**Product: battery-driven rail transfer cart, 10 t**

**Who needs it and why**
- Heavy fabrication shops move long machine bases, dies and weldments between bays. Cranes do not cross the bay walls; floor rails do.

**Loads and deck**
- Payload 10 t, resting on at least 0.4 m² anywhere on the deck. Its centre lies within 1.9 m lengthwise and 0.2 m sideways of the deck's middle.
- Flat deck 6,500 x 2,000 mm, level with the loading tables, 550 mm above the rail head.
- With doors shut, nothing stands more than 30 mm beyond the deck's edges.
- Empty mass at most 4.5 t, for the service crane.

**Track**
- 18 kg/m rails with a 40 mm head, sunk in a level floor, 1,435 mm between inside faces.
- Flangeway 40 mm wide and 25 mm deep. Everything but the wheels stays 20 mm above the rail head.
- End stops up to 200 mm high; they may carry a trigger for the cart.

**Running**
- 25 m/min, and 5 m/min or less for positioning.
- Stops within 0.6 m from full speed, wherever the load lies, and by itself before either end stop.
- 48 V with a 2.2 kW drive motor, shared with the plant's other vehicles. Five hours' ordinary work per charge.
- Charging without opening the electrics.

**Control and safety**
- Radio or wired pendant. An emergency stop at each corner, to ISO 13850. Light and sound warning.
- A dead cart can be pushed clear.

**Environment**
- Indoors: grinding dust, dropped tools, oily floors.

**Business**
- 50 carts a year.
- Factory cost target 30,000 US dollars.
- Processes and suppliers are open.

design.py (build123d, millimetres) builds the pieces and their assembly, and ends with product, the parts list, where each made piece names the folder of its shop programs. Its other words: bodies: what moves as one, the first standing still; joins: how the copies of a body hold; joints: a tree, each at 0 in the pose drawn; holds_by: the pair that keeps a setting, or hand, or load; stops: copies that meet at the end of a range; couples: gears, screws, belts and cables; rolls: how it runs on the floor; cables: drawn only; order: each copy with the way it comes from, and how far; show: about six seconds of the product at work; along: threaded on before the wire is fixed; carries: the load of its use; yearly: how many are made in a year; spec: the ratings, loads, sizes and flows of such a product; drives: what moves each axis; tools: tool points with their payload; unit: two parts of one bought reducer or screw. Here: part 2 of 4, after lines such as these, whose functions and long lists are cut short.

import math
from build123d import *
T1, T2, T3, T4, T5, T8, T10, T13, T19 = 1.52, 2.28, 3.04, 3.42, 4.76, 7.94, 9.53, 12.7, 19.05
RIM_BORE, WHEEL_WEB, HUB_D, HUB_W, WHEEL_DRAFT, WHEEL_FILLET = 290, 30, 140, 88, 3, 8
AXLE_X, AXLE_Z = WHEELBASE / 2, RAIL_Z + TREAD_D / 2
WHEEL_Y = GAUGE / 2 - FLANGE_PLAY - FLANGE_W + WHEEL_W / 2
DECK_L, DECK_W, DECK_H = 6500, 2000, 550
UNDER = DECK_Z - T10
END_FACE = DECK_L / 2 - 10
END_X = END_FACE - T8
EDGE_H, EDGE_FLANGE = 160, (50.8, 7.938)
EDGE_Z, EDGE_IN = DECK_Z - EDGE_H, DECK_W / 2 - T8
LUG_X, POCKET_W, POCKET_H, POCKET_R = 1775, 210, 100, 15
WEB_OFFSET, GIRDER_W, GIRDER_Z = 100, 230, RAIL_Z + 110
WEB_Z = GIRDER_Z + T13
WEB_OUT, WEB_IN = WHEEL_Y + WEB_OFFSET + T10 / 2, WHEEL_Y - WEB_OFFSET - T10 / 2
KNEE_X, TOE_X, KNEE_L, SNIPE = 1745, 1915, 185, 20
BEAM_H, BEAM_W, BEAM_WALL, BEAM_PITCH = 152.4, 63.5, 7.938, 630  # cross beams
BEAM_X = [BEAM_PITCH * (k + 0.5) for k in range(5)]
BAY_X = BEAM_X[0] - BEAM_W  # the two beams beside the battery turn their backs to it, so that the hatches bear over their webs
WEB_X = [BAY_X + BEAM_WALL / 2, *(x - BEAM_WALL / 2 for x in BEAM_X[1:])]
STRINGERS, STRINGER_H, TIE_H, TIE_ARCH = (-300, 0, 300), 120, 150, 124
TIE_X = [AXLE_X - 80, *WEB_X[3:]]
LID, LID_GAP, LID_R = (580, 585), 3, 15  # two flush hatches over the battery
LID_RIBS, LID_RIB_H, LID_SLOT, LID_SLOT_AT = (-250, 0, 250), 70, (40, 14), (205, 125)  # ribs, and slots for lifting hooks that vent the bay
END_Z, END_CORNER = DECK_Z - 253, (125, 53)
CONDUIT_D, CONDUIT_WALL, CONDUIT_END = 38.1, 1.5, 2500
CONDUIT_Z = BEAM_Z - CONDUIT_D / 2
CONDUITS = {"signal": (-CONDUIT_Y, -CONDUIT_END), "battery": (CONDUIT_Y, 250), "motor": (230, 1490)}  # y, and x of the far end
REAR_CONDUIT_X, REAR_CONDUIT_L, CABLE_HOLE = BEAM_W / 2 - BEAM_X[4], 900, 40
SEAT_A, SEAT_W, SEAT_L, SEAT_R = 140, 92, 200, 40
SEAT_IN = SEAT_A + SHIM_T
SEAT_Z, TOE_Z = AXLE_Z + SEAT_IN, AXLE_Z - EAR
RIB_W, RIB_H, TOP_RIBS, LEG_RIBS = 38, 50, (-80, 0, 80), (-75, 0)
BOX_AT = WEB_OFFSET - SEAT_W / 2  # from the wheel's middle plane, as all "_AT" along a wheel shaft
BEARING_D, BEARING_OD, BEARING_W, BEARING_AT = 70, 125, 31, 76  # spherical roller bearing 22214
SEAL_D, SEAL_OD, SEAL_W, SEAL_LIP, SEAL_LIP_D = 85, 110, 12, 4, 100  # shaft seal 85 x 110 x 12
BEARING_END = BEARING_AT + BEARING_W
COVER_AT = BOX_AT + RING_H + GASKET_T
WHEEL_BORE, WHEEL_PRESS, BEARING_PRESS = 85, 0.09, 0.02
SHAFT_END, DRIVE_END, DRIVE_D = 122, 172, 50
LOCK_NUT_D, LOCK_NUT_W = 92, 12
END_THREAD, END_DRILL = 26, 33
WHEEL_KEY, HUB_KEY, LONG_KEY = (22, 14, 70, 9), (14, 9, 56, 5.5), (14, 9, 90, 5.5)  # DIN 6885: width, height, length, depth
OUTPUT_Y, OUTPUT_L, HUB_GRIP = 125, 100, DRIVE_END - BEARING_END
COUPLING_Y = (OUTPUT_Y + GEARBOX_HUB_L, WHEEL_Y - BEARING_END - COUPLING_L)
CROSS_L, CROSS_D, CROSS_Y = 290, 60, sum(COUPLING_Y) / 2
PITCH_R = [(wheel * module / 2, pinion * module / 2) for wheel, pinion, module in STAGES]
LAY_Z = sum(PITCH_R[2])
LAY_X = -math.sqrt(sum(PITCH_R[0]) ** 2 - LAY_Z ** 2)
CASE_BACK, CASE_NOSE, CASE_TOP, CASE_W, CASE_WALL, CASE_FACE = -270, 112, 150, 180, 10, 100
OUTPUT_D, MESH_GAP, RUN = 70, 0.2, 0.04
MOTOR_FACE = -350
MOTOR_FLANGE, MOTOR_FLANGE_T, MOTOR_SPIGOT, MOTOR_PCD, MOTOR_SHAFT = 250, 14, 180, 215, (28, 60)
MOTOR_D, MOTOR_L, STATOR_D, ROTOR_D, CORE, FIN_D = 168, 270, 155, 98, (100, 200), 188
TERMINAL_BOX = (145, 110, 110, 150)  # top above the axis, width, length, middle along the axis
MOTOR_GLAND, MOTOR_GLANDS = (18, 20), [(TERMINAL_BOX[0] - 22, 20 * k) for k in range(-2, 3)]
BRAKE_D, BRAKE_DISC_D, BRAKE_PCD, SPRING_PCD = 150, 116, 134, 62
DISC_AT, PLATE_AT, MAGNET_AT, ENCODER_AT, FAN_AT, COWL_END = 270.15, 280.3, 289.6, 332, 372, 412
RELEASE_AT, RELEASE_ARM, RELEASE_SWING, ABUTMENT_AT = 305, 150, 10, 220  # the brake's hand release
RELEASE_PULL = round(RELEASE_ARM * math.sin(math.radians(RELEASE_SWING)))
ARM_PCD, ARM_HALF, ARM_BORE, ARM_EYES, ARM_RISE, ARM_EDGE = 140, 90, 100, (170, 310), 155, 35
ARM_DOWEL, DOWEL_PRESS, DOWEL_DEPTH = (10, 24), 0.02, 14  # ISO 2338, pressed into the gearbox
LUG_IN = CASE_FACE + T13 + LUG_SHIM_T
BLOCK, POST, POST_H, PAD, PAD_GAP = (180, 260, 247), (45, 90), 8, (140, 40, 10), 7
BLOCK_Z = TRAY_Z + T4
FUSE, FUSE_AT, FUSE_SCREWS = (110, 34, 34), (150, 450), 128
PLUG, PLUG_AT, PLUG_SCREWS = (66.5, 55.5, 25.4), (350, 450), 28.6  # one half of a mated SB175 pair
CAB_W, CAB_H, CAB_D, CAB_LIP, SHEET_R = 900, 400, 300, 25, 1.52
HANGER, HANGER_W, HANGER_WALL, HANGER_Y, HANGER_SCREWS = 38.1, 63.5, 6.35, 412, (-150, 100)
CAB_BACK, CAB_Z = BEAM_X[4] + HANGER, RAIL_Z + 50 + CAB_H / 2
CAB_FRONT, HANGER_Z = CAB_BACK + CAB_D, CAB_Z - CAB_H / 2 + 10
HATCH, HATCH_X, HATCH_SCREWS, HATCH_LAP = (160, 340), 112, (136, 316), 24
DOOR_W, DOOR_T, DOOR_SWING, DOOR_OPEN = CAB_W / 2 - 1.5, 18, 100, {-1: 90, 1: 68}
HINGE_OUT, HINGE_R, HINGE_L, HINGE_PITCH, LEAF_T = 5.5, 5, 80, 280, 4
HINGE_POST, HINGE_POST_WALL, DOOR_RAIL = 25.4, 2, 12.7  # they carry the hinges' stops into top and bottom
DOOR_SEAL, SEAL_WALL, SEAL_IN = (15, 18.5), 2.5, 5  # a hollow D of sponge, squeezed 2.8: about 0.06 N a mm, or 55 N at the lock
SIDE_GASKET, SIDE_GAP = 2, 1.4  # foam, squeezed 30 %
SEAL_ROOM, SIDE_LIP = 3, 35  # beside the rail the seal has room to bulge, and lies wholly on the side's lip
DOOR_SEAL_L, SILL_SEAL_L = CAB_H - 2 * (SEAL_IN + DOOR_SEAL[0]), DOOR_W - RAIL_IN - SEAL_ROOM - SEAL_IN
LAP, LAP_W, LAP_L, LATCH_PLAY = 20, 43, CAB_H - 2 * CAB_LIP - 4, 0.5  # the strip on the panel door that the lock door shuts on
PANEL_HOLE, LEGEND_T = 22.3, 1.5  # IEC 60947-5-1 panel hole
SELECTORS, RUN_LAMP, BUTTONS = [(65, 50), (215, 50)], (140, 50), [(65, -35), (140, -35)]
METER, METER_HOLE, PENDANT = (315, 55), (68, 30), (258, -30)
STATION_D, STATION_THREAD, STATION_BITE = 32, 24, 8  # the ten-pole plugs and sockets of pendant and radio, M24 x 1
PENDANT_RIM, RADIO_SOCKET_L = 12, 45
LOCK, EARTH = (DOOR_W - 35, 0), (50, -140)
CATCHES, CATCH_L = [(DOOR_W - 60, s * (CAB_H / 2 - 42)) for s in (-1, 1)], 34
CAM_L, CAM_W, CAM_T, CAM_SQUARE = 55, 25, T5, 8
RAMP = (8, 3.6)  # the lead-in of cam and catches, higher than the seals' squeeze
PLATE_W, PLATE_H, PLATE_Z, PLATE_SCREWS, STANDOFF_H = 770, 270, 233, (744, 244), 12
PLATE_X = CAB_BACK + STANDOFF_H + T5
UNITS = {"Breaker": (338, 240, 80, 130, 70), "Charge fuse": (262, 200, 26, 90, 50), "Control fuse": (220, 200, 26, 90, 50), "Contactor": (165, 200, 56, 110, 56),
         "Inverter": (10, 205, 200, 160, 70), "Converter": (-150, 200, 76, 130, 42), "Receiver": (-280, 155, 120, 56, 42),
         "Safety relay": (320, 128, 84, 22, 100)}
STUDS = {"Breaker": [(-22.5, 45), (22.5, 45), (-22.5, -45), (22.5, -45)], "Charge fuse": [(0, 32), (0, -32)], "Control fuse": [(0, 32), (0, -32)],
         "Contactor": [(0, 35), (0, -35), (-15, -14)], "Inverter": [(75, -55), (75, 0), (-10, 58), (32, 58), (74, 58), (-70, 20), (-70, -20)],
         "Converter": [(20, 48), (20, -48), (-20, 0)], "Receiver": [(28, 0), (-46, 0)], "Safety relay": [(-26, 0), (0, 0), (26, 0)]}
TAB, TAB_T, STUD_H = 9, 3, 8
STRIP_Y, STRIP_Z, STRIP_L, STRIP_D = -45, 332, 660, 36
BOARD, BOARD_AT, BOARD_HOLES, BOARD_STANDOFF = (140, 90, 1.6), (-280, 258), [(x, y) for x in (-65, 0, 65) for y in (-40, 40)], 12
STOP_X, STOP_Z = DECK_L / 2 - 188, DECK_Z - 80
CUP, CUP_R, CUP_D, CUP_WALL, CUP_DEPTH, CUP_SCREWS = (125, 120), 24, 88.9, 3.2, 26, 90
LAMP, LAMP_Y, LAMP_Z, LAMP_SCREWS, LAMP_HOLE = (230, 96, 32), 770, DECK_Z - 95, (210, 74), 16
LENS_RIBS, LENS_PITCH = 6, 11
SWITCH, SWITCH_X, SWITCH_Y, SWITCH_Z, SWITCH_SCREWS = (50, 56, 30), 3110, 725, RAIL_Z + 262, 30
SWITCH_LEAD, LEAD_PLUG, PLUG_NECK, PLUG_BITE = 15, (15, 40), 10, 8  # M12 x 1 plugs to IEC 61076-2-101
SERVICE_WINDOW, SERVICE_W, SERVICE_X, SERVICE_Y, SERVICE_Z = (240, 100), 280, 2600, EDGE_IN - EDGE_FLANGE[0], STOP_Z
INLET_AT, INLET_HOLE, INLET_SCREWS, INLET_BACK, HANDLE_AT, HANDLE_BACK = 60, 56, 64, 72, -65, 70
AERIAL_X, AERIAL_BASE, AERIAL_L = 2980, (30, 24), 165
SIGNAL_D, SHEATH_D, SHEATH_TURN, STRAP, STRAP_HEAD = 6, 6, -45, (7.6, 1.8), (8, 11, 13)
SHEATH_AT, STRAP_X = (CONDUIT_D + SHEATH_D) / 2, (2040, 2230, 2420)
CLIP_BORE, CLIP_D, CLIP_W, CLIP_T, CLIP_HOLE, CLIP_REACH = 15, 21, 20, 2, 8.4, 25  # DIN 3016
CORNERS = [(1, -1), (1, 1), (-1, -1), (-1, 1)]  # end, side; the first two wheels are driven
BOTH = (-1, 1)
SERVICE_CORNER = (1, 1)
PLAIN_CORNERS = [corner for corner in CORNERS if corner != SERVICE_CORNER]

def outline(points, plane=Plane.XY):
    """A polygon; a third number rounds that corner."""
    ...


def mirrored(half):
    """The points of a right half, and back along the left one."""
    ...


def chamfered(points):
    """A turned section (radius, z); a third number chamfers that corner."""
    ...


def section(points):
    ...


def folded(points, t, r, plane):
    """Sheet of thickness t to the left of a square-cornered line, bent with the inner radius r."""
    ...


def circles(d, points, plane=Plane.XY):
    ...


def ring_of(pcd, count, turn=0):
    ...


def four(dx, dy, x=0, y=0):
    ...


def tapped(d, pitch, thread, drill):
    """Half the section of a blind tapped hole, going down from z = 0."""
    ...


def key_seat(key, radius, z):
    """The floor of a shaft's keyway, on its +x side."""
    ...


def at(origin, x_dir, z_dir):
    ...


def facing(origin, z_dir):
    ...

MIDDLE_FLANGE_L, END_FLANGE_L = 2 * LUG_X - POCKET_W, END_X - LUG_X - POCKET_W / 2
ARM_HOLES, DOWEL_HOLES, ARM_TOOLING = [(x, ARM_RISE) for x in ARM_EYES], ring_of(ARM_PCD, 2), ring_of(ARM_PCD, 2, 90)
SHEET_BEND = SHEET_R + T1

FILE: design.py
def make_box_side():
    h, back, front = CAB_H / 2 - T1, T1, CAB_D - SHEET_BEND
    with BuildPart() as side:
        extrude(outline(chamfered([(back, -h, 1), (front, -h), (front, h), (back, h, 1)])), T1)
        extrude(folded([(front - 1, 0), (CAB_D, 0), (CAB_D, SIDE_LIP)], T1, SHEET_R, Plane.XZ), CAB_H / 2 - CAB_LIP, both=True)
        with BuildSketch():  # the hand hole
            with Locations((HATCH_X, 0)):
                RectangleRounded(HATCH[0] - 2 * HATCH_LAP, HATCH[1] - 2 * HATCH_LAP, 10)
        extrude(amount=T1, mode=Mode.SUBTRACT)
        extrude(circles(6.4, four(*HATCH_SCREWS, HATCH_X)), T1, mode=Mode.SUBTRACT)  # clinch nuts M5
    return side.part


def make_side_cover():
    with BuildPart() as plate:
        with BuildSketch():
            RectangleRounded(*HATCH, 4)
            with GridLocations(*HATCH_SCREWS, 2, 2):
                Circle(5.5 / 2, mode=Mode.SUBTRACT)
        extrude(amount=T1)
    return plate.part


def make_side_gasket():
    with BuildPart() as gasket:
        with BuildSketch():
            RectangleRounded(*HATCH, 4)
            RectangleRounded(HATCH[0] - 2 * HATCH_LAP, HATCH[1] - 2 * HATCH_LAP, 10, mode=Mode.SUBTRACT)
            with GridLocations(*HATCH_SCREWS, 2, 2):
                Circle(5.5 / 2, mode=Mode.SUBTRACT)
        extrude(amount=SIDE_GASKET)
    return gasket.part


HINGE_POST_L, DOOR_RAIL_L = CAB_H - 2 * T1, CAB_H - 2 * T2


def make_hinge_post():
    with BuildPart() as post:
        with BuildSketch():
            Rectangle(HINGE_POST, HINGE_POST)
            Rectangle(HINGE_POST - 2 * HINGE_POST_WALL, HINGE_POST - 2 * HINGE_POST_WALL, mode=Mode.SUBTRACT)
        extrude(amount=HINGE_POST_L / 2, both=True)
    return post.part


def bar(sizes, length):
    with BuildPart() as strip:
        with BuildSketch(Plane.YZ):
            Rectangle(*sizes)
        extrude(amount=length / 2, both=True)
    return strip.part


def make_door_rail():
    return bar((DOOR_RAIL, DOOR_RAIL), DOOR_RAIL_L)


def make_door_lap():
    with BuildPart() as strip:
        with BuildSketch():
            RectangleRounded(LAP_W, LAP_L, 3)
        extrude(amount=T3)
    return strip.part


def on_door(side, point):
    """A place on a door in the door's own frame, whose y points up on the far door and down on the near one."""
    return (point[0] - DOOR_W / 2, side * point[1])


def door():
    w, h = DOOR_W / 2, CAB_H / 2
    with BuildPart() as tray:
        extrude(folded([(-w, DOOR_T), (-w, 0), (w, 0), (w, DOOR_T)], T2, T2, Plane.XZ), h - 2 * T2, both=True)
        extrude(folded([(-h, DOOR_T), (-h, 0), (h, 0), (h, DOOR_T)], T2, T2, Plane.YZ), w - 2 * T2, both=True)
    return tray.part


def make_panel_door():
    with BuildPart() as leaf:
        add(door())
        with BuildSketch():
            with Locations(*[on_door(-1, p) for p in (*SELECTORS, RUN_LAMP, *BUTTONS, PENDANT)]):
                Circle(PANEL_HOLE / 2)
            with Locations(on_door(-1, METER)):
                Rectangle(*METER_HOLE)
        extrude(amount=T2, mode=Mode.SUBTRACT)
    return leaf.part


def make_lock_door():
    with BuildPart() as leaf:
        add(door())
        extrude(circles(PANEL_HOLE, [on_door(1, LOCK)]), T2, mode=Mode.SUBTRACT)
        extrude(circles(6, [on_door(1, EARTH)]), T2, mode=Mode.SUBTRACT)  # clinch stud M6, spare: 48 V needs no earth
    return leaf.part


def seal_section(inset):
    """A D that stands on its flat side."""
    half, high = DOOR_SEAL[0] / 2 - inset, DOOR_SEAL[1] / 2 - inset
    return mirrored([(half, -high), (half, high, half - 0.5)])


def hollow_seal(length):
    with BuildPart() as strip:
        extrude(outline(seal_section(0), Plane.YZ), length / 2, both=True)
        extrude(outline(seal_section(SEAL_WALL), Plane.YZ), length / 2, both=True, mode=Mode.SUBTRACT)
    return strip.part


def make_door_seal():
    return hollow_seal(DOOR_SEAL_L)


def make_sill_seal():
    return hollow_seal(SILL_SEAL_L)


def cam_blank():
    with BuildPart() as cam:
        with BuildSketch():
            with Locations(((CAM_L - CAM_W / 2) / 2, 0)):
                RectangleRounded(CAM_L + CAM_W / 2, CAM_W, 5)
            Rectangle(CAM_SQUARE + 0.2, CAM_SQUARE + 0.2, mode=Mode.SUBTRACT)
        extrude(amount=CAM_T)
    return cam.part


def make_lock_cam():
    """The ramp on its leading edge rides onto the door lap and draws the door in."""
    with BuildPart() as cam:
        add(cam_blank())
        extrude(outline([(-CAM_W / 2, 0), (RAMP[0] - CAM_W / 2, 0), (-CAM_W / 2, RAMP[1])], Plane.YZ), CAM_L, both=True, mode=Mode.SUBTRACT)
    return cam.part


def unit_holes(name):
    """Two screws hold a narrow unit, four a wide one."""
    w, h = UNITS[name][2:4]
    return four(w - 30, h + 2 * TAB) if w > 150 else [(0, s * (h / 2 + TAB)) for s in BOTH]


UNIT_SCREWS = [(y + dy, z + dz) for name, (y, z, *_) in UNITS.items() for dy, dz in unit_holes(name)] + [(STRIP_Y + s * (STRIP_L / 2 - TAB), STRIP_Z) for s in BOTH]
BOARD_SCREWS = [(BOARD_AT[0] + x, BOARD_AT[1] + y) for x, y in BOARD_HOLES]


def make_mounting_plate():
    with BuildPart() as plate:
        with BuildSketch():
            RectangleRounded(PLATE_W, PLATE_H, 5)
            with GridLocations(*PLATE_SCREWS, 2, 2):
                Circle(6.6 / 2, mode=Mode.SUBTRACT)
        extrude(amount=T5)
        extrude(circles(5, [(y, z - PLATE_Z) for y, z in UNIT_SCREWS]), T5, mode=Mode.SUBTRACT)  # M5
        extrude(circles(4.2, [(y, z - PLATE_Z) for y, z in BOARD_SCREWS]), T5, mode=Mode.SUBTRACT)  # clinch standoffs M3
    return plate.part


def make_relay_board():
    with BuildPart() as board:
        with BuildSketch():
            Rectangle(*BOARD[:2])
            with Locations(*BOARD_HOLES):
                Circle(3.2 / 2, mode=Mode.SUBTRACT)
        extrude(amount=BOARD[2])
    return board.part


# A welded cup sinks each stop button into the edge beam.
def make_cup_flange():
    with BuildPart() as flange:
        with BuildSketch():
            RectangleRounded(*CUP, CUP_R)
            Circle(CUP_D / 2 - CUP_WALL, mode=Mode.SUBTRACT)
            with GridLocations(CUP_SCREWS, CUP_SCREWS, 2, 2):
                Circle(9 / 2, mode=Mode.SUBTRACT)
        extrude(amount=T4)
    return flange.part


def make_cup_tube():
    return ring(CUP_D - 2 * CUP_WALL, CUP_D, 0, CUP_DEPTH)


def make_cup_floor():
    return ring(PANEL_HOLE, CUP_D, 0, T4)


# ---------------------------------------------------------------- standard parts
HEXAGON = {8: (13, 5.3, 6.8), 10: (16, 6.4, 8.4), 12: (18, 7.5, 10.8), 16: (24, 10, 14.8), 22: (27, 0, 5)}  # flats, head, nut
WELD_NUT = (19, 10)
PAN = {3: (5.6, 2.4), 5: (9.5, 3.7), 6: (12, 4.6)}


def turned(points):
    with BuildPart() as part:
        revolve(section(points), Axis.Z)
    return part.part


def ring(bore, d, z0, z1):
    return turned([(bore / 2, z0), (d / 2, z0), (d / 2, z1), (bore / 2, z1)])


def shank(d, length):
    return [(0, 0), (0, -length), (d / 2, -length, min(0.6, 0.12 * d)), (d / 2, 0)]


def hexagon(flats, high):
    corner = flats / math.sqrt(3)
    c = 0.8 * (corner - flats / 2)
    with BuildPart() as head:
        with BuildSketch():
            RegularPolygon(corner, 6)
        extrude(amount=high)
        revolve(section([(0, 0), (flats / 2 - 0.1, 0), (corner + 0.1, c), (corner + 0.1, high - c), (flats / 2 - 0.1, high), (0, high)]), Axis.Z, mode=Mode.INTERSECT)
    return head.part


def make_bolt(d, length):
    with BuildPart() as bolt:
        add(hexagon(*HEXAGON[d][:2]))
        revolve(section(shank(d, length)), Axis.Z)
    return bolt.part


def make_fitted_bolt(d, fitted, length, threaded):
    plain = threaded - length
    with BuildPart() as bolt:
        add(hexagon(*HEXAGON[d][:2]))
        revolve(section([*shank(d, length)[:-1], (d / 2, plain), (fitted / 2, plain + 1), (fitted / 2, 0)]), Axis.Z)
    return bolt.part


def make_dowel(d, length):
    return turned([(0, 0), (d / 2, 0, 1), (d / 2, length, 1), (0, length)])


def make_nut(d, high=None):
    with BuildPart() as nut:
        add(hexagon(HEXAGON[d][0], high or HEXAGON[d][2]))
        Hole(d / 2)
    return nut.part


def make_nylon_nut(d):
    flats, _, high = HEXAGON[d]
    with BuildPart() as nut:
        add(hexagon(flats, high))
        revolve(section([(0, high), (0.46 * flats, high), (0.4 * flats, high + 0.3 * d), (0, high + 0.3 * d)]), Axis.Z)
        extrude(circles(d, [(0, 0)]), high + d, mode=Mode.SUBTRACT)
    return nut.part


def make_weld_nut():
    with BuildPart() as nut:
        add(hexagon(*WELD_NUT))
        Hole(12 / 2)
    return nut.part


def make_pan_screw(d, length):
    head, high = PAN[d]
    with BuildPart() as screw:
        revolve(section([*shank(d, length), (head / 2, 0), (head / 2, 0.45 * high), (0.3 * head, high), (0, high)]), Axis.Z)
        with BuildSketch(Plane.XY.offset(high)):
            Rectangle(0.5 * head, 0.16 * d)
            Rectangle(0.16 * d, 0.5 * head)
        extrude(amount=-0.55 * high, mode=Mode.SUBTRACT)
    return screw.part


def socket_screw(profile, flats, top, depth):
    with BuildPart() as screw:
        revolve(section(profile), Axis.Z)
        with BuildSketch(Plane.XY.offset(top)):
            RegularPolygon(flats / 2, 6, major_radius=False)
        extrude(amount=-depth, mode=Mode.SUBTRACT)
    return screw.part


def make_button_screw():
    return socket_screw([*shank(8, 12), (7, 0), (7, 0.66), (6.35, 1.76), (4.8, 3.4), (3, 4.4), (0, 4.4)], 5, 4.4, 2.6)


def make_gland():
    with BuildPart() as gland:
        add(hexagon(19, 3.5))
        revolve(section([(0, -8), (8, -8), (8, 0), (7.6, 0), (7.6, 5.5), (10.6, 5.5), (10.6, 19), (7.6, 25), (0, 25)]), Axis.Z)
        Hole(10 / 2)
    return gland.part


def make_key(key):
    with BuildPart() as bar:
        with BuildSketch(Plane.YZ):
            SlotOverall(key[2] - 0.2, key[0], rotation=90)
        extrude(amount=key[1])
    return bar.part


def roller_path(gap):
    """The spherical raceway of a 22214, from one face to the other."""
    radius = 57 + gap
    return [(math.sqrt(radius ** 2 - z ** 2), z + BEARING_W / 2) for z in (-14, -9.5, -5, -1, 1, 5, 9.5, 14)]


def make_bearing_inner():
    """Inner ring with its two rows of rollers."""
    path = roller_path(0)
    return turned([(BEARING_D / 2, 0, 1.5), (42, 0), (42, 1.5), *path[:4], (45, 14.5), (45, 16.5), *path[4:], (42, BEARING_W - 1.5), (42, BEARING_W), (BEARING_D / 2, BEARING_W, 1.5)])


def make_bearing_outer():
    path, r = roller_path(RUN), BEARING_OD / 2
    return turned([(55.2, 0), (r, 0, 1.5), (r, 13), (r - 1, 13), (r - 1, 18), (r, 18), (r, BEARING_W, 1.5), (55.2, BEARING_W), *path[::-1]])


def make_shaft_seal():
    """As sold: the lip is 1.2 under the shaft and the rubber rim 0.3 over the bore."""
    lip, out = SEAL_D / 2 - 0.6, SEAL_OD / 2 + 0.15
    return turned([(lip + 1, 0), (out, 0, 0.8), (out, SEAL_W), (out - 2.5, SEAL_W), (out - 2.5, 2.5), (lip + 4, 2.5), (lip + 4, 10), (lip + 1.5, 10), (lip, 8), (lip + 1, 5)])


def make_lock_nut():
    with BuildPart() as nut:
        revolve(section([(BEARING_D / 2, 0), (42, 0), (LOCK_NUT_D / 2, 2.5), (LOCK_NUT_D / 2, LOCK_NUT_W), (BEARING_D / 2, LOCK_NUT_W)]), Axis.Z)
        with PolarLocations(LOCK_NUT_D / 2, 4):
            Box(7, 8, 2 * LOCK_NUT_W, mode=Mode.SUBTRACT)
    return nut.part


def make_grease_nipple():
    with BuildPart() as nipple:
        add(hexagon(11, 4))
        revolve(section([*shank(10, 6.5), (2.6, 0), (2.6, 7), (3.3, 9), (2.2, 11), (0, 11)]), Axis.Z)
    return nipple.part


def make_conduit_bush():
    bore = CONDUIT_D / 2 - CONDUIT_WALL
    return turned([(bore - 1.2, -12), (bore + 0.4, -12, 0.7), (bore + 0.4, 0), (CONDUIT_D / 2, 0), (CONDUIT_D / 2, 3, 0.8), (bore - 1.2, 3, 1)])


def make_grommet():
    r = CABLE_HOLE / 2
    return turned([(r - 4, -3), (r + 2, -3, 1), (r + 2, 0), (r, 0), (r, T10), (r + 2, T10), (r + 2, T10 + 3, 1), (r - 4, T10 + 3)])


def make_cable_tie():
    """Drawn tight round the motor conduit and the release cable, which lies toward +x."""
    big, small, (wide, t) = CONDUIT_D / 2, SHEATH_D / 2, STRAP
    normal = Vector(1, 0).rotate(Axis.Z, math.degrees(math.acos((big - small) / SHEATH_AT)))
    with BuildPart() as tie:
        with BuildSketch():
            for grow, mode in ((t, Mode.ADD), (0, Mode.SUBTRACT)):
                a, b = normal * (big + grow), Vector(SHEATH_AT, 0) + normal * (small + grow)
                with BuildLine():
                    ThreePointArc(a, (-big - grow, 0), (a.X, -a.Y))
                    Line((a.X, -a.Y), (b.X, -b.Y))
                    ThreePointArc((b.X, -b.Y), (SHEATH_AT + small + grow, 0), b)
                    Line(b, a)
                make_face(mode=mode)
        extrude(amount=wide / 2, both=True)
        with Locations((-big - t / 2, 0)):
            Box(*STRAP_HEAD, align=(Align.MAX, Align.CENTER, Align.CENTER))
    return tie.part


def make_cable_clip():
    loop = [(CLIP_REACH, CLIP_D / 2)]
    with BuildPart() as clip:
        extrude(outline(mirrored([(CLIP_W / 2, -CLIP_W / 2, 5), (CLIP_W / 2, CLIP_REACH)])), CLIP_T)
        extrude(circles(CLIP_D, loop, Plane.YZ), CLIP_W / 2, both=True)
        extrude(circles(CLIP_BORE, loop, Plane.YZ), CLIP_W / 2, both=True, mode=Mode.SUBTRACT)
        Hole(CLIP_HOLE / 2)
    return clip.part


BALL_BEARINGS = {"6014": (70, 110, 20), "6206": (30, 62, 16), "6009": (45, 75, 16)}
ALONG_Y, ALONG_BACK = Rot(-90, 0, 0), at((0, 0, 0), (0, 0, 1), (-1, 0, 0))
BEVEL_HEEL = PITCH_R[1][0] - LAY_X
BEVEL_BEARINGS, INPUT_BEARINGS, FIRST_STAGE = (BEVEL_HEEL + 3, 202), (262, 316), (222, 246)
OUTPUT_BEARING, PINION_BEARING = 70, 74


def case_outline(inset):
    back, nose, top = CASE_BACK + inset, CASE_NOSE - inset, CASE_TOP - inset
    return outline([(back, -nose, 30 - inset), (nose, -nose, 100 - inset), (nose, top, 70 - inset), (back, top, 30 - inset)], Plane.XZ)


def make_gearbox_case():
    rear, lay = Plane(ALONG_BACK), [(LAY_X, LAY_Z)]
    with BuildPart() as case:
        extrude(case_outline(0), CASE_W / 2, both=True)
        extrude(case_outline(CASE_WALL), CASE_W / 2 - CASE_WALL, both=True, mode=Mode.SUBTRACT)
        for side in BOTH:  # bearing bosses, and the tapped holes and dowel holes of the torque arms
            inside = Plane.XZ.offset(side * (OUTPUT_BEARING - 2))
            extrude(circles(165, [(0, 0)], inside), side * (CASE_FACE - OUTPUT_BEARING + 2))
            extrude(circles(80, lay, inside), side * (CASE_FACE - OUTPUT_BEARING - 2))
            extrude(circles(110, [(0, 0)], inside), side * 22, mode=Mode.SUBTRACT)
            extrude(circles(62, lay, inside), side * 22, mode=Mode.SUBTRACT)
            extrude(circles(12, ring_of(ARM_PCD, 4, 45), Plane.XZ.offset(side * CASE_FACE)), -side * 24, mode=Mode.SUBTRACT)
            extrude(circles(ARM_DOWEL[0] - DOWEL_PRESS, DOWEL_HOLES, Plane.XZ.offset(side * CASE_FACE)), -side * DOWEL_DEPTH, mode=Mode.SUBTRACT)
        extrude(circles(OUTPUT_D + 0.4, [(0, 0)], Plane.XZ), OUTPUT_Y, both=True, mode=Mode.SUBTRACT)
        extrude(outline([(LAY_Z - 40, -40, 30), (CASE_TOP - 2, -40), (CASE_TOP - 2, 40), (LAY_Z - 40, 40, 30)], rear.offset(BEVEL_BEARINGS[0])), 218 - BEVEL_BEARINGS[0])
        extrude(circles(62, [(LAY_Z, 0)], rear.offset(BEVEL_BEARINGS[0])), 218 - BEVEL_BEARINGS[0], mode=Mode.SUBTRACT)
        extrude(circles(140, [(0, 0)], rear.offset(-CASE_BACK - 1)), CASE_BACK - MOTOR_FACE)  # motor adapter
        extrude(circles(MOTOR_FLANGE, [(0, 0)], rear.offset(-MOTOR_FACE)), -18)
        extrude(circles(MOTOR_SPIGOT, [(0, 0)], rear.offset(-MOTOR_FACE)), -5, mode=Mode.SUBTRACT)
        extrude(circles(12, ring_of(MOTOR_PCD, 4, 45), rear.offset(-MOTOR_FACE)), -18, mode=Mode.SUBTRACT)
        extrude(circles(75, [(0, 0)], rear.offset(-MOTOR_FACE)), -95, mode=Mode.SUBTRACT)
        with Locations((-110, 0, CASE_TOP)):  # inspection cover and breather
            Box(200, 140, 12)
            Cylinder(11, 50)
    return case.part


def make_gearbox_output():
    """A solid shaft with an end of 50 x 100 on each side."""
    r, wheel, end = OUTPUT_D / 2 - RUN, PITCH_R[0][0] - MESH_GAP, OUTPUT_Y + OUTPUT_L
    stub = lambda s: [(r + 5, s * (OUTPUT_BEARING - 0.2)), (r, s * (OUTPUT_BEARING - 0.2)), (r, s * OUTPUT_Y, 1), (DRIVE_D / 2, s * OUTPUT_Y), (DRIVE_D / 2, s * end, 1), (0, s * end)]
    with BuildPart() as shaft:
        revolve(section([*stub(-1)[::-1], (r + 5, 15), (wheel, 15), (wheel, 60), (r + 5, 60), *stub(1)]), Axis.Z)
        for side in BOTH:
            extrude(key_seat(LONG_KEY, DRIVE_D / 2, side * (OUTPUT_Y + OUTPUT_L / 2)), LONG_KEY[1], mode=Mode.SUBTRACT)
            revolve(section([(x, side * (end + z)) for x, z in tapped(12, 1.75, END_THREAD, END_DRILL)]), Axis.Z, mode=Mode.SUBTRACT)
    return shaft.part


def make_gearbox_pinion():
    r, pinion, (wheel, mate), seat = 15 - RUN, PITCH_R[0][1], PITCH_R[1], PINION_BEARING - 0.2
    return turned([(0, -88), (r, -88), (r, -seat), (18, -seat), (18, -38), (wheel, -32), (wheel, -mate - MESH_GAP), (0.64 * wheel, -0.64 * mate - MESH_GAP),
                   (18, -0.64 * mate - MESH_GAP), (18, 12), (pinion, 12), (pinion, 63), (18, 63), (18, seat), (r, seat), (r, 88), (0, 88)])


def make_gearbox_bevel():
    r, (wheel, pinion), helical = 15 - RUN, PITCH_R[1], PITCH_R[2][0] - MESH_GAP
    toe, back = BEVEL_HEEL - 0.36 * wheel, BEVEL_BEARINGS[1] + 16.2
    return turned([(0, toe), (0.64 * pinion, toe), (pinion, BEVEL_HEEL), (pinion, BEVEL_BEARINGS[0] - 0.2), (r, BEVEL_BEARINGS[0] - 0.2), (r, back),
                   (19, back), (19, FIRST_STAGE[0]), (helical, FIRST_STAGE[0]), (helical, FIRST_STAGE[1]), (0, FIRST_STAGE[1])])


def make_gearbox_input():
    r, pinion, mouth, (d, length) = 22.5 - RUN, PITCH_R[2][1], -MOTOR_FACE - 8, MOTOR_SHAFT
    collar = (INPUT_BEARINGS[0] + 16.2, INPUT_BEARINGS[1] - 0.2)
    with BuildPart() as shaft:
        revolve(section([(0, FIRST_STAGE[0] - 2), (pinion, FIRST_STAGE[0] - 2), (pinion, 252), (r, 252), (r, collar[0]), (26, collar[0]), (26, collar[1]), (r, collar[1]),
                         (r, mouth), (d / 2, mouth, 1), (d / 2, -MOTOR_FACE - length - 2), (0, -MOTOR_FACE - length - 2)]), Axis.Z)
        with Locations((d / 2, 0, mouth)):
            Box(6.6, 8, 2 * (length - 8), mode=Mode.SUBTRACT)
    return shaft.part


def make_ball_bearing(size):
    bore, d, w = BALL_BEARINGS[size]
    a, b = (3 * bore + d) / 8, (bore + 3 * d) / 8
    return turned([(bore / 2, 0), (a, 0), (a, 1), (b, 1), (b, 0), (d / 2, 0), (d / 2, w), (b, w), (b, w - 1), (a, w - 1), (a, w), (bore / 2, w)])


# ---------------------------------------------------------------- brake motor, bought: z runs back from the flange
MOTOR_BEARINGS = (20, MOTOR_L - 20)


def make_motor_housing():
    r, bore, top, wide, long, middle = MOTOR_D / 2, STATOR_D / 2, *TERMINAL_BOX
    with BuildPart() as housing:
        with BuildSketch(Plane.XY.offset(60)):
            with PolarLocations(FIN_D / 2 - 6, 28):
                Rectangle(12, 4)
        extrude(amount=175)
        with Locations((top, 0, middle)):
            Box(top - bore, wide, long, align=(Align.MAX, Align.CENTER, Align.CENTER))
        extrude(circles(MOTOR_GLAND[0], MOTOR_GLANDS, Plane.XY.offset(middle + long / 2)), MOTOR_GLAND[1])
        revolve(section([(15.3, -4), (MOTOR_SPIGOT / 2 - RUN, -4, 1), (MOTOR_SPIGOT / 2 - RUN, 0), (MOTOR_FLANGE / 2, 0), (MOTOR_FLANGE / 2, MOTOR_FLANGE_T),
                         (r - 12, MOTOR_FLANGE_T), (r - 12, 40), (r, 52), (r, MOTOR_L), (15.3, MOTOR_L), (15.3, MOTOR_L - 4), (31, MOTOR_L - 4), (31, MOTOR_L - 24),
                         (40, MOTOR_L - 24), (44, MOTOR_L - 12), (bore, MOTOR_L - 12), (bore, 56), (r - 20, 44), (r - 20, MOTOR_FLANGE_T), (42, MOTOR_FLANGE_T),
                         (38, 38), (31, 38), (31, MOTOR_BEARINGS[0]), (15.3, MOTOR_BEARINGS[0])]), Axis.Z)
        extrude(circles(14.5, ring_of(MOTOR_PCD, 4, 45)), MOTOR_FLANGE_T, mode=Mode.SUBTRACT)
        extrude(outline(mirrored([(14, bore + 2), (10, RELEASE_ARM + 12, 6)]), Plane.XY.offset(ABUTMENT_AT)), 8)  # the release cable's abutment
        extrude(circles(3, [(0, RELEASE_ARM)], Plane.XY.offset(ABUTMENT_AT)), 8, mode=Mode.SUBTRACT)
        with Locations((top - 4, 0, middle)):
            Box(top - FIN_D / 2 - 6, wide - 8, long - 8, align=(Align.MAX, Align.CENTER, Align.CENTER), mode=Mode.SUBTRACT)
    return housing.part


def make_motor_stator():
    bore, r, (a, b) = ROTOR_D / 2 + 0.35, STATOR_D / 2, CORE
    return turned([(bore, a), (52, a), (52, a - 32, 6), (72, a - 32, 6), (72, a), (r, a), (r, b), (72, b), (72, b + 32, 6), (52, b + 32, 6), (52, b), (bore, b)])


def make_motor_rotor():
    (d, length), r, (a, b), front, rear = MOTOR_SHAFT, 15 - RUN, CORE, MOTOR_BEARINGS[0] + 16.2, MOTOR_BEARINGS[1] - 0.2
    with BuildPart() as rotor:
        revolve(section([(0, -length), (d / 2, -length, 1), (d / 2, -4), (r, -4), (r, front), (18, front), (18, a), (36, a), (36, a - 10), (ROTOR_D / 2 - 2, a - 10), (ROTOR_D / 2, a),
                         (ROTOR_D / 2, b), (ROTOR_D / 2 - 2, b + 10), (36, b + 10), (36, b), (18, b), (18, rear), (r, rear), (r, MOTOR_L), (12.5, MOTOR_L), (12.5, COWL_END - 10), (0, COWL_END - 10)]), Axis.Z)
        with Locations((d / 2, 0, -length / 2 - 2)):
            Box(6, 7.98, 44)
    return rotor.part


def splined(d, z0, z1, count=12):
    with BuildPart() as teeth:
        with BuildSketch(Plane.XY.offset(z0)):
            Circle(d / 2 - 2)
            with PolarLocations(d / 2 - 2, count):
                Rectangle(4, 4 * d / (3 * count))
        extrude(amount=z1 - z0)
    return teeth.part


def make_brake_hub():
    with BuildPart() as hub:
        add(splined(42, MOTOR_L + 0.5, MAGNET_AT))
        extrude(circles(25, [(0, 0)]), MAGNET_AT, mode=Mode.SUBTRACT)
    return hub.part


def make_brake_disc():
    with BuildPart() as disc:
        add(ring(30, BRAKE_DISC_D, DISC_AT, PLATE_AT - 0.15))
        add(splined(42.2, MOTOR_L, MAGNET_AT), mode=Mode.SUBTRACT)
    return disc.part


def make_brake_plate():
    with BuildPart() as plate:
        add(ring(48, BRAKE_D - 4, PLATE_AT, MAGNET_AT - 0.3))
        extrude(circles(10.2, ring_of(BRAKE_PCD, 3)), MAGNET_AT, mode=Mode.SUBTRACT)
    return plate.part

def make_brake_magnet():
    """The magnet body on its three pillars, with the coil's groove and the springs' pockets."""
    with BuildPart() as magnet:
        add(ring(46, BRAKE_D, MAGNET_AT, ENCODER_AT))
        add(ring(80, 118, MAGNET_AT, MAGNET_AT + 30), mode=Mode.SUBTRACT)
        extrude(circles(10, ring_of(BRAKE_PCD, 3), Plane.XY.offset(MOTOR_L)), MAGNET_AT - MOTOR_L)
        extrude(circles(11, ring_of(SPRING_PCD, 4), Plane.XY.offset(MAGNET_AT)), 25, mode=Mode.SUBTRACT)
        for side in BOTH:
            extrude(circles(8 + 2 * RUN, [(0, RELEASE_AT)], Plane.YZ.offset(side * (BRAKE_D / 2 - 9))), side * 10, mode=Mode.SUBTRACT)
    return magnet.part


def make_release_lever():
    """A yoke on two pins in the magnet body, with its handle. The tie rods by which it lifts the pressure plate are left out"""
    r = BRAKE_D / 2 + 3
    with BuildPart() as lever:
        add(ring(2 * r, 2 * r + 10, RELEASE_AT - 8, RELEASE_AT + 8))
        split(bisect_by=Plane.XZ.offset(8), keep=Keep.BOTTOM)
        for side in BOTH:
            extrude(circles(8, [(0, RELEASE_AT)], Plane.YZ.offset(side * (BRAKE_D / 2 - 8.8))), side * 14)
        extrude(circles(10, [(0, RELEASE_AT)], Plane.XZ.offset(-r - 2)), r - RELEASE_ARM - 12)
    return lever.part


def make_release_mount():
    """The pull cable's panel end, z out of the plate: a quarter turn of the handle locks it."""
    floor = -10 - RELEASE_PULL
    return turned([(1.2, -HANDLE_BACK), (5, -HANDLE_BACK), (5, 15 - HANDLE_BACK), (9, 18 - HANDLE_BACK), (9, -16), (11, -16), (11, 0), (15, 0), (15, 4, 1),
                   (4.05, 4), (4.05, -4), (6.05, -4), (6.05, floor), (1.2, floor)])


def make_release_handle():
    floor = -10 - RELEASE_PULL
    with BuildPart() as handle:
        revolve(section([(0, floor), (6, floor), (6, floor + 6), (4, floor + 6), (4, 36), (0, 36)]), Axis.Z)
        extrude(circles(16, [(0, 36)], Plane.YZ), 40, both=True)
    return handle.part


def make_brake_coil():
    return ring(80, 118, MAGNET_AT + 2, MAGNET_AT + 30)


def make_brake_spring():
    return ring(6, 10, 0, 25.3)


def make_encoder_head():
    return turned([(26, ENCODER_AT), (40, ENCODER_AT), (40, ENCODER_AT + 18), (14, ENCODER_AT + 18), (14, ENCODER_AT + 16), (26, ENCODER_AT + 16)])


def make_encoder_ring():
    return ring(25, 50.6, ENCODER_AT + 4, ENCODER_AT + 14)


def make_motor_fan():
    with BuildPart() as fan:
        revolve(section([(12.5, 0), (80, 0), (80, 3), (20, 3), (20, 28), (12.5, 28)]), Axis.Z)
        with BuildSketch(Plane.XY.offset(3)):
            with PolarLocations(49, 9):
                Rectangle(60, 2.5)
        extrude(amount=24)
    return fan.part


def make_fan_cowl():
    r, start = FIN_D / 2, MOTOR_L - 30
    with BuildPart() as cowl:
        revolve(section([(r - 1.2, start), (r, start), (r, COWL_END, 12), (0, COWL_END), (0, COWL_END - 1.2), (r - 1.2, COWL_END - 1.2, 11.3)]), Axis.Z)
        with BuildSketch(Plane.XY.offset(start)):
            with PolarLocations((r - 0.6 + MOTOR_D / 2) / 2 + 0.1, 4):
                Rectangle(r - 0.8 - MOTOR_D / 2, 8)
        extrude(amount=20)
        with BuildSketch(Plane.XY.offset(COWL_END)):
            with GridLocations(54, 12, 2, 9):
                Rectangle(48, 7)
        extrude(amount=-2, mode=Mode.SUBTRACT)
        with Locations((0, r, RELEASE_AT - 8)):  # the slot of the release lever
            Box(14, 6, 34, mode=Mode.SUBTRACT)
    return cowl.part


# ---------------------------------------------------------------- electric parts, bought
def make_battery_block():
    with BuildPart() as block:
        with BuildSketch():
            RectangleRounded(*BLOCK[:2], 8)
        extrude(amount=BLOCK[2])
        extrude(circles(20, [(POST[0], s * POST[1]) for s in BOTH], Plane.XY.offset(BLOCK[2])), POST_H)
        extrude(circles(24, [(-20, s * 75) for s in (-1, 0, 1)], Plane.XY.offset(BLOCK[2])), 5)
    return block.part


def make_battery_fuse():
    with BuildPart() as holder:
        with BuildSketch():
            RectangleRounded(FUSE_SCREWS + 16, FUSE[1], 4)
            with GridLocations(FUSE_SCREWS, 0, 2, 1):
                Circle(6.6 / 2, mode=Mode.SUBTRACT)
        extrude(amount=TAB_T)
        with BuildSketch():
            RectangleRounded(FUSE[0], FUSE[1] - 2, 3)
        extrude(amount=FUSE[2])
    return holder.part


def make_battery_connector():
    with BuildPart() as half:
        with BuildSketch():
            RectangleRounded(*PLUG[:2], 3)
            with GridLocations(0, PLUG_SCREWS, 1, 2):
                Circle(6.6 / 2, mode=Mode.SUBTRACT)
        extrude(amount=PLUG[2])
    return half.part


def make_unit(name):
    """A switchgear or electronic unit on its foot, with its terminals in front."""
    w, h, d = UNITS[name][2:]
    with BuildPart() as unit:
        with BuildSketch():
            RectangleRounded(w, h + 4 * TAB - 4, 4)
            with Locations(*unit_holes(name)):
                Circle(5.5 / 2, mode=Mode.SUBTRACT)
        extrude(amount=TAB_T)
        with BuildSketch():
            RectangleRounded(w - 2, h, 3)
        extrude(amount=d)
        chamfer(unit.edges().group_by(Axis.Z)[-1], 2)
        extrude(circles(14, STUDS[name], Plane.XY.offset(d)), STUD_H)
        if name == "Breaker":
            with Locations((0, 8, d)):
                Box(44, 10, 36)
        if name == "Receiver":  # its plug
            extrude(circles(STATION_THREAD, STUDS[name][:1], Plane.XY.offset(d)), STATION_BITE)
    return unit.part


def make_terminal_strip():
    with BuildPart() as strip:
        with BuildSketch():
            Rectangle(STRIP_L, 26)
            with Locations(*[(s * (STRIP_L / 2 - TAB), 0) for s in BOTH]):
                Circle(5.5 / 2, mode=Mode.SUBTRACT)
        extrude(amount=TAB_T)
        with BuildSketch():
            with GridLocations(15, 0, 41, 1):
                Rectangle(14, 30)
            Rectangle(STRIP_L - 46, 20)
        extrude(amount=STRIP_D)
    return strip.part


PANEL_REAR = [(0, -44), (10, -44, 1), (10, -16), (11, -16), (11, 0)]  # M22 x 1 neck and contact block


def make_push_button():
    return turned([*PANEL_REAR, (14.5, 0), (14.5, 11, 1.5), (11.5, 11), (11.5, 13, 1), (0, 13)])


def make_selector():
    with BuildPart() as switch:
        add(make_push_button())
        with Locations(Location((0, 0, 13), (0, 0, 60))):
            Box(26, 7, 20)
    return switch.part


def make_run_lamp():
    return turned([*PANEL_REAR, (15, 0), (15, 6), (14, 6), (14, 16, 4), (0, 16)])


def make_pendant_socket():
    r, bore, floor = STATION_D / 2, STATION_THREAD / 2, PENDANT_RIM - STATION_BITE - 1
    return turned([*PANEL_REAR, (21, 0), (21, 4, 1), (r, 4), (r, PENDANT_RIM, 0.5), (bore, PENDANT_RIM), (bore, floor), (0, floor)])


def make_bridging_plug():
    """It caps the pendant socket, and links the two stop channels through it."""
    r = STATION_D / 2
    return turned([*shank(STATION_THREAD, STATION_BITE), (r, 0, 0.5), (r, 8, 2), (0, 8)])


def make_radio_socket():
    """On the lead from the strip. It takes the receiver's plug, or the bridging plug."""
    r, bore, floor = STATION_D / 2, STATION_THREAD / 2, STATION_BITE + 1
    return turned([(bore, 0), (r, 0, 0.5), (r, 16), (r - 3, 19), (r - 3, RADIO_SOCKET_L - 12), (6, RADIO_SOCKET_L), (0, RADIO_SOCKET_L), (0, floor), (bore, floor)])


def make_stop_button():
    """Its contacts lie in a sealed body, which ends in the plug's neck."""
    back = PANEL_REAR[0][1]
    return turned([(0, back - PLUG_NECK), (6, back - PLUG_NECK), (6, back), *PANEL_REAR[1:], (14.5, 0), (14.5, 12), (10, 12), (10, 18), (20, 20), (20, 27), (16, 30.5), (9, 32.5), (0, 33)])


def make_lead_plug():
    d, long = LEAD_PLUG
    return turned([(6, 0), (d / 2, 0, 0.5), (d / 2, 14), (d / 2 - 1, 15), (d / 2 - 1, long - 10), (4, long), (0, long), (0, PLUG_BITE), (6, PLUG_BITE)])


def make_charge_socket():
    """A flange with a spring cap in front, and a closed back with the lead's gland."""
    back = INLET_HOLE / 2 - 1
    with BuildPart() as socket:
        with BuildSketch():
            RectangleRounded(INLET_SCREWS + 16, INLET_SCREWS + 16, 6)
            with GridLocations(INLET_SCREWS, INLET_SCREWS, 2, 2):
                Circle(5.5 / 2, mode=Mode.SUBTRACT)
        extrude(amount=4)
        revolve(section([(0, -INLET_BACK), (10, -INLET_BACK, 2), (10, 18 - INLET_BACK), (back, 18 - INLET_BACK, 4), (back, 0), (30, 0), (30, 30), (33, 30), (33, 38, 3), (0, 38)]), Axis.Z)
    return socket.part


def make_aerial():
    d, high = AERIAL_BASE
    return turned([(0, 0), (d / 2, 0), (d / 2, high / 2, 2), (5, high), (3, high + AERIAL_L, 1.5), (0, high + AERIAL_L)])


def make_stop_collar():
    return turned([(PANEL_HOLE / 2, 0), (30, 0), (30, 16, 1), (27, 16), (25, LEGEND_T), (PANEL_HOLE / 2, LEGEND_T)])


def make_legend_plate():
    with BuildPart() as plate:
        extrude(outline(mirrored([(16, -16, 6), (16, 36, 2)])), LEGEND_T)
        Hole(PANEL_HOLE / 2)
    return plate.part


def make_charge_meter():
    w, h = METER_HOLE
    with BuildPart() as meter:
        Box(w + 8, h + 7, 4, align=(Align.CENTER, Align.CENTER, Align.MIN))
        extrude(outline(mirrored([(w / 2 - 0.5, -30), (w / 2 - 0.2, -9), (w / 2 + 0.5, -T2), (w / 2 - 0.2, -T2), (w / 2 - 0.2, 0)]), Plane.XZ), h / 2 - 0.3, both=True)
    return meter.part


CAM_Z, CATCH_Z = DOOR_T + T3 + LATCH_PLAY, DOOR_T + T1 + LATCH_PLAY


def make_catch_post():
    return turned([(0, T2), (8, T2), (8, CATCH_Z), (3, CATCH_Z), (3, CATCH_Z + 3.05), (5.5, CATCH_Z + 3.05), (5.5, CATCH_Z + 4.5, 0.6), (0, CATCH_Z + 4.5)])


def make_catch_tongue():
    """It turns behind a lip of the box, by the wing on its tail; both edges of its tip are bent up as ramps."""
    land, edge, rise = 7, 7 + RAMP[0], CATCH_Z + RAMP[1]
    with BuildPart() as tongue:
        extrude(outline([(-CATCH_L, -land), (20, -land), (20, land), (-CATCH_L, land)], Plane.XY.offset(CATCH_Z)), 3)
        extrude(outline(mirrored([(land, CATCH_Z), (edge, rise), (edge, rise + 3), (land, CATCH_Z + 3)]), Plane.YZ.offset(-CATCH_L)), CATCH_L - 10)
        extrude(outline([(7, -1.5), (20, -1.5), (20, 1.5), (7, 1.5)], Plane.XY.offset(CATCH_Z)), 18)
        extrude(circles(6.1, [(0, 0)]), 2 * CATCH_Z, mode=Mode.SUBTRACT)
    return tongue.part


def make_lock_body():
    return turned([(6.05, 0.3 - CAM_Z), (11, 0.3 - CAM_Z), (11, 0), (15, 0), (15, 4, 1.5), (6.05, 4)])


def make_lock_spindle():
    with BuildPart() as spindle:
        revolve(section([(0, -CAM_Z), (6, -CAM_Z), (6, 4.1), (10, 4.1), (10, 8, 1), (0, 8)]), Axis.Z)
        with Locations((0, 0, 14)):
            Box(34, 5, 14)
        with Locations((0, 0, -CAM_Z)):
            Box(CAM_SQUARE, CAM_SQUARE, 2 * (CAM_T - 0.2))
            Cylinder(6 / 2, 20, mode=Mode.SUBTRACT)
    return spindle.part


def make_hinge_fixed():
    """The leaf on the box, with both outer knuckles, the pin, and the lugs that end the swing."""
    face, knuckle = HINGE_OUT - LEAF_T, HINGE_L / 4
    with BuildPart() as leaf:
        extrude(outline([(-24, face), (-HINGE_R - 0.5, face), (-HINGE_R - 0.5, HINGE_OUT), (-24, HINGE_OUT)]), HINGE_L / 2, both=True)
        for side in BOTH:
            with BuildSketch(Plane.XY.offset(side * knuckle)):
                Circle(HINGE_R)
                Polygon((-8, face), (0, face), (0, HINGE_OUT), (-8, HINGE_OUT), align=None)
                with Locations(Rot(0, 0, -DOOR_SWING)):
                    Polygon((0, face - LEAF_T), (13, face - LEAF_T), (13, face), (0, face), align=None)
            extrude(amount=side * knuckle)
        Cylinder(2.5, HINGE_L)
    return leaf.part


def make_hinge_moving():
    face = HINGE_OUT - LEAF_T
    with BuildPart() as leaf:
        extrude(outline([(HINGE_R + 1, face), (15, face), (15, HINGE_OUT), (HINGE_R + 1, HINGE_OUT)]), HINGE_L / 2, both=True)
        with BuildSketch():
            Circle(HINGE_R)
            Polygon((0, face), (8, face), (8, HINGE_OUT), (0, HINGE_OUT), align=None)
            Circle(2.55, mode=Mode.SUBTRACT)
        extrude(amount=HINGE_L / 4 - 0.2, both=True)
    return leaf.part


def make_alarm_lamp():
    w, h, d = LAMP
    with BuildPart() as lamp:
        with BuildSketch():
            RectangleRounded(w - 36, h - 10, 14)
        extrude(amount=d, taper=8)
        fillet(lamp.edges().group_by(Axis.Z)[-1], 7)
        with BuildSketch(Plane.XY.offset(d)):  # the lens's flutes
            with GridLocations(0, LENS_PITCH, 1, LENS_RIBS):
                SlotOverall(w - 72, LENS_PITCH / 2)
        extrude(amount=-1.5, taper=40, mode=Mode.SUBTRACT)
        with BuildSketch():
            RectangleRounded(w, h, 9)
            with GridLocations(*LAMP_SCREWS, 2, 2):
                Circle(5.5 / 2, mode=Mode.SUBTRACT)
        extrude(amount=4)
        extrude(circles(12, [(0, 0)]), -PLUG_NECK)
    return lamp.part


def make_limit_switch():
    with BuildPart() as switch:
        with BuildSketch():
            RectangleRounded(*SWITCH[:2], 6)
        extrude(amount=SWITCH[2])
        holes = [(s * SWITCH_SCREWS / 2, 0) for s in BOTH]
        extrude(circles(5.5, holes), SWITCH[2], mode=Mode.SUBTRACT)
        extrude(circles(11, holes, Plane.XY.offset(7)), SWITCH[2], mode=Mode.SUBTRACT)
        extrude(circles(12, [(SWITCH_LEAD, SWITCH[2] / 2)], Plane.YZ.offset(SWITCH[0] / 2)), PLUG_NECK)
    return switch.part


# ---------------------------------------------------------------- places
def lengthwise(end, x, y, z, t):
    """An upright plate along the cart, its middle at y, its own x toward that end."""
    return at((x, y + end * t / 2, z), (end, 0, 0), (0, -end, 0))


def crosswise(side, x, y, z, t):
    """An upright plate across the cart, its middle at x, its own x toward that side."""
    return at((x - side * t / 2, y, z), (0, side, 0), (side, 0, 0))


def corner_box(end, side, way):
    """The box on the outer (way 1) or inner (way -1) face of a wheel."""
    away = side * way
    return at((end * AXLE_X, side * WHEEL_Y + away * BOX_AT, AXLE_Z), (end, 0, 0) if away == -end else (0, 0, -1), (0, away, 0))


def seat_ribs(end, side):
    back, y = SEAT_IN + T19, side * WEB_OUT
    top = [crosswise(side, end * (AXLE_X + x), y, AXLE_Z + back, T8) for x in TOP_RIBS]
    return top + [at((end * (AXLE_X - back), y, AXLE_Z + z - side * end * T8 / 2), (0, side, 0), (0, 0, side * end)) for z in LEG_RIBS]


def knee(end, side):
    slope = Vector(end * (TOE_X - KNEE_X), 0, TOE_Z - WEB_Z).normalized()
    return at((end * (KNEE_X + TOE_X) / 2, side * WHEEL_Y, (WEB_Z + TOE_Z) / 2), slope, (-end * slope.Z, 0, abs(slope.X)))


def beam(end, x):
    return at((end * x, 0, UNDER - BEAM_H / 2), (0, -end, 0), (-end, 0, 0))


def bay_beam(end):
    return at((end * BAY_X, 0, UNDER - BEAM_H / 2), (0, end, 0), (end, 0, 0))


def on_axle(y, toward):
    """On the driven axle, the keys upward."""
    return at((AXLE_X, y, AXLE_Z), (0, 0, 1), (0, toward, 0))


def on_key_seat(key, radius, z):
    return Pos(radius - key[3], 0, z)


FLIP, SIDEWAYS = Rot(180, 0, 0), Rot(0, 90, 0)
WHEELS = [at((e * AXLE_X, s * WHEEL_Y, AXLE_Z), (0, 0, 1), (0, s, 0)) for e, s in CORNERS]
BOXES = [corner_box(e, s, way) for e, s in CORNERS for way in (1, -1)]
OPEN_BOXES = (1, 3)  # toward the couplings
BLIND_BOXES = [j for j in range(8) if j not in OPEN_BOXES]
COVERS = [b * Pos(0, 0, COVER_AT - BOX_AT) for b in BOXES]
AXLE, CROSSES = on_axle(0, 1), [on_axle(s * CROSS_Y, 1) for s in BOTH]
HUBS, GEARBOX_HUBS = [w * Pos(0, 0, -BEARING_END) * FLIP for w in WHEELS[:2]], [on_axle(s * OUTPUT_Y, s) for s in BOTH]
FLANGES = [on_axle(s * y, s * toward) for s in BOTH for y, toward in zip(COUPLING_Y, (1, -1))]  # z toward the cross shaft
GEARBOX = Pos(AXLE_X, 0, AXLE_Z)
LAYSHAFT, BEVEL, INPUT = GEARBOX * Pos(LAY_X, 0, LAY_Z) * ALONG_Y, GEARBOX * Pos(0, 0, LAY_Z) * ALONG_BACK, GEARBOX * ALONG_BACK
MOTOR = INPUT * Pos(0, 0, -MOTOR_FACE)
CABINET = at((CAB_BACK, 0, CAB_Z), (0, 1, 0), (1, 0, 0))
PANEL = at((PLATE_X, 0, 0), (0, 1, 0), (1, 0, 0))
SIDES = [at((CAB_BACK, s * CAB_W / 2, CAB_Z), (1, 0, 0), (0, -s, 0)) for s in BOTH]
HINGES = {s: at((CAB_FRONT, s * (CAB_W / 2 + HINGE_OUT), CAB_Z), (1, 0, 0), (0, 0, -s)) for s in BOTH}
SWUNG = {s: HINGES[s] * Rot(0, 0, -DOOR_OPEN[s]) for s in BOTH}
DOORS = {s: SWUNG[s] * at((DOOR_T, HINGE_OUT + DOOR_W / 2, 0), (0, 1, 0), (-1, 0, 0)) for s in BOTH}
CUPS = [at((e * STOP_X, s * DECK_W / 2, STOP_Z), (1, 0, 0), (0, s, 0)) for e, s in CORNERS]
FLOORS = [c * Pos(0, 0, -CUP_DEPTH) for c in CUPS]
LAMPS = [at((e * END_FACE, s * LAMP_Y, LAMP_Z), (0, 1, 0), (e, 0, 0)) for e, s in CORNERS]
SWITCHES = [at((e * SWITCH_X, e * SWITCH_Y, SWITCH_Z), (-e, 0, 0), (0, e, 0)) for e in BOTH]
SERVICE_FACE = at((SERVICE_X, SERVICE_Y, SERVICE_Z), (1, 0, 0), (0, 1, 0))
INLET, HANDLE = (SERVICE_FACE * Pos(x, 0, 0) for x in (INLET_AT, HANDLE_AT))
LEAD_NECKS = ([f * Pos(0, 0, LEGEND_T + PANEL_REAR[0][1]) * FLIP for f in FLOORS] + [p * FLIP for p in LAMPS]
              + [p * Pos(SWITCH[0] / 2, SWITCH_LEAD, SWITCH[2] / 2) * SIDEWAYS for p in SWITCHES])
LIDS = [Pos(0, s * (LID[1] + LID_GAP) / 2, UNDER) for s in BOTH]
STRAPS = [at((x, CONDUITS["motor"][0], CONDUIT_Z), (0, 1, 0), (1, 0, 0)) * Rot(0, 0, SHEATH_TURN) for x in STRAP_X]
CLIPS = [CABINET * Pos(s * HANGER_Y, HANGER_SCREWS[1], -HANGER) * FLIP for s in BOTH]
BAY_WALL = at((BAY_X, 0, 0), (0, 1, 0), (-1, 0, 0))
BLOCKS = [Pos(e * BLOCK[0] / 2, e * (1.5 - k) * BLOCK[1], BLOCK_Z) * Rot(0, 0, 90 - 90 * e) for e in (1, -1) for k in range(4)]


def on_bay_wall(y, z, out=0):
    return BAY_WALL * Pos(y, -z, out)


def outside(side, point, lift=0):
    """On a door's outer face, z pointing out of it."""
    return DOORS[side] * Pos(*on_door(side, point), -lift) * FLIP


def inside(side, point, depth=T2):
    return DOORS[side] * Pos(*on_door(side, point), depth)


PLAIN_BEAMS = [(e, x) for e in BOTH for x in BEAM_X[1:] if (e, x) != (1, BEAM_X[3])]
LEGENDS = [*SELECTORS, RUN_LAMP, *BUTTONS]
PLACES = {
    "Deck plate": [at((e * DECK_L / 4, 0, UNDER), (e, 0, 0), (0, 0, 1)) for e in BOTH],
    "Deck hatch": LIDS, "Hatch rib": [lid * lengthwise(1, 0, y, 0, T13) for lid in LIDS for y in LID_RIBS],
    "Bottom flange": [Pos(0, s * WHEEL_Y, GIRDER_Z) for s in BOTH],
    "Girder web": [lengthwise(1, 0, s * (WHEEL_Y + way * WEB_OFFSET), WEB_Z, T10) for s in BOTH for way in (1, -1)],
    "Diaphragm": [crosswise(1, e * x, s * WHEEL_Y, WEB_Z, T8) for s in BOTH for e in BOTH for x in (*WEB_X[:3], KNEE_X - 14)],
    **{name: [lengthwise(e, e * AXLE_X, s * (WHEEL_Y + way * WEB_OFFSET), AXLE_Z, T10) for e, s in corners for way in (1, -1)]
       for name, corners in (("Wheel cheek", PLAIN_CORNERS), ("Service cheek", [SERVICE_CORNER]))},
    "Bearing seat": [lengthwise(e, e * AXLE_X, s * (WHEEL_Y + way * WEB_OFFSET), AXLE_Z, SEAT_W) for e, s in CORNERS for way in (1, -1)],
    "Cheek tie": [crosswise(1, e * x, s * WHEEL_Y, UNDER, T13) for e, s in CORNERS for x in TIE_X],
    "Knee plate": [knee(e, s) for e, s in CORNERS],
    "Overhang flange": [at((e * END_X, s * WHEEL_Y, SEAT_Z), (e, 0, 0), (0, 0, 1)) for e, s in CORNERS],
    "Seat rib": [p for e, s in CORNERS for p in seat_ribs(e, s)],
    "Tray beam": [bay_beam(-1)], "Fuse beam": [bay_beam(1)],
    "Cross beam": [beam(e, x) for e, x in PLAIN_BEAMS], "Drive beam": [beam(1, BEAM_X[3])],
    "Middle stringer": [lengthwise(e, e * BAY_X, y, UNDER, T13) for e in BOTH for y in STRINGERS],
    "Deck stringer": [lengthwise(e, e * x, y, UNDER, T13) for e in BOTH for x in BEAM_X[1:-1] for y in STRINGERS],
    "End stringer": [lengthwise(e, e * BEAM_X[4], y, UNDER, T19) for e in BOTH for y in STRINGERS],
    "Outrigger": [crosswise(s, e * x, s * WEB_OUT, UNDER, T10) for e, s in CORNERS for x in WEB_X],
    "Lifting lug": [crosswise(s, e * LUG_X, s * WEB_OUT, EDGE_Z, T19) for e, s in CORNERS],
    "Middle edge plate": [lengthwise(1, 0, s * (EDGE_IN + T8 / 2), EDGE_Z, T8) for s in BOTH],
    **{name: [lengthwise(e, e * LUG_X, s * (EDGE_IN + T8 / 2), EDGE_Z, T8) for e, s in corners]
       for name, corners in (("End edge plate", PLAIN_CORNERS), ("Service edge plate", [SERVICE_CORNER]))},
    "Middle edge flange": [Pos(0, s * (EDGE_IN - EDGE_FLANGE[0] / 2), EDGE_Z + EDGE_FLANGE[1] / 2) for s in BOTH],
    "End edge flange": [Pos(e * (LUG_X + (POCKET_W + END_FLANGE_L) / 2), s * (EDGE_IN - EDGE_FLANGE[0] / 2), EDGE_Z + EDGE_FLANGE[1] / 2) for e, s in CORNERS],
    "Control end plate": [crosswise(1, END_X + T8 / 2, 0, END_Z, T8)],
    "Idle end plate": [crosswise(-1, -END_X - T8 / 2, 0, END_Z, T8)],
    "Box hanger": [Pos(CAB_BACK - HANGER / 2, s * HANGER_Y, HANGER_Z) for s in BOTH],
    "Torque lug": [lengthwise(1, BEAM_X[3], s * (LUG_IN + T13 / 2), UNDER, T13) for s in BOTH],
    "Service plate": [lengthwise(1, SERVICE_X, SERVICE_Y - T8 / 2, SERVICE_Z, T8)],
    "Switch bracket": [p * Pos(0, 0, -T5) for p in SWITCHES],
    **{f"{kind.capitalize()} conduit": [Pos(x, y, CONDUIT_Z)] for kind, (y, x) in CONDUITS.items()},
    "Rear conduit": [Pos(REAR_CONDUIT_X, -REAR_CONDUIT_L / 2, CONDUIT_Z) * Rot(0, 0, 90)],
    "Conduit bush": [facing((x, y, CONDUIT_Z), (e, 0, 0)) for y, start in CONDUITS.values() for e, x in zip(BOTH, (start, CONDUIT_END))]
                    + [facing((REAR_CONDUIT_X, s * REAR_CONDUIT_L / 2, CONDUIT_Z), (0, s, 0)) for s in BOTH],
    # wheel sets
    "Wheel": WHEELS, "Drive shaft": WHEELS[:2], "Idle shaft": WHEELS[2:],
    "Wheel key": [w * on_key_seat(WHEEL_KEY, WHEEL_BORE / 2, 0) for w in WHEELS],
    "Spacer sleeve": [w * Pos(0, 0, HUB_W / 2) for w in WHEELS],
    "Bearing box": BOXES,
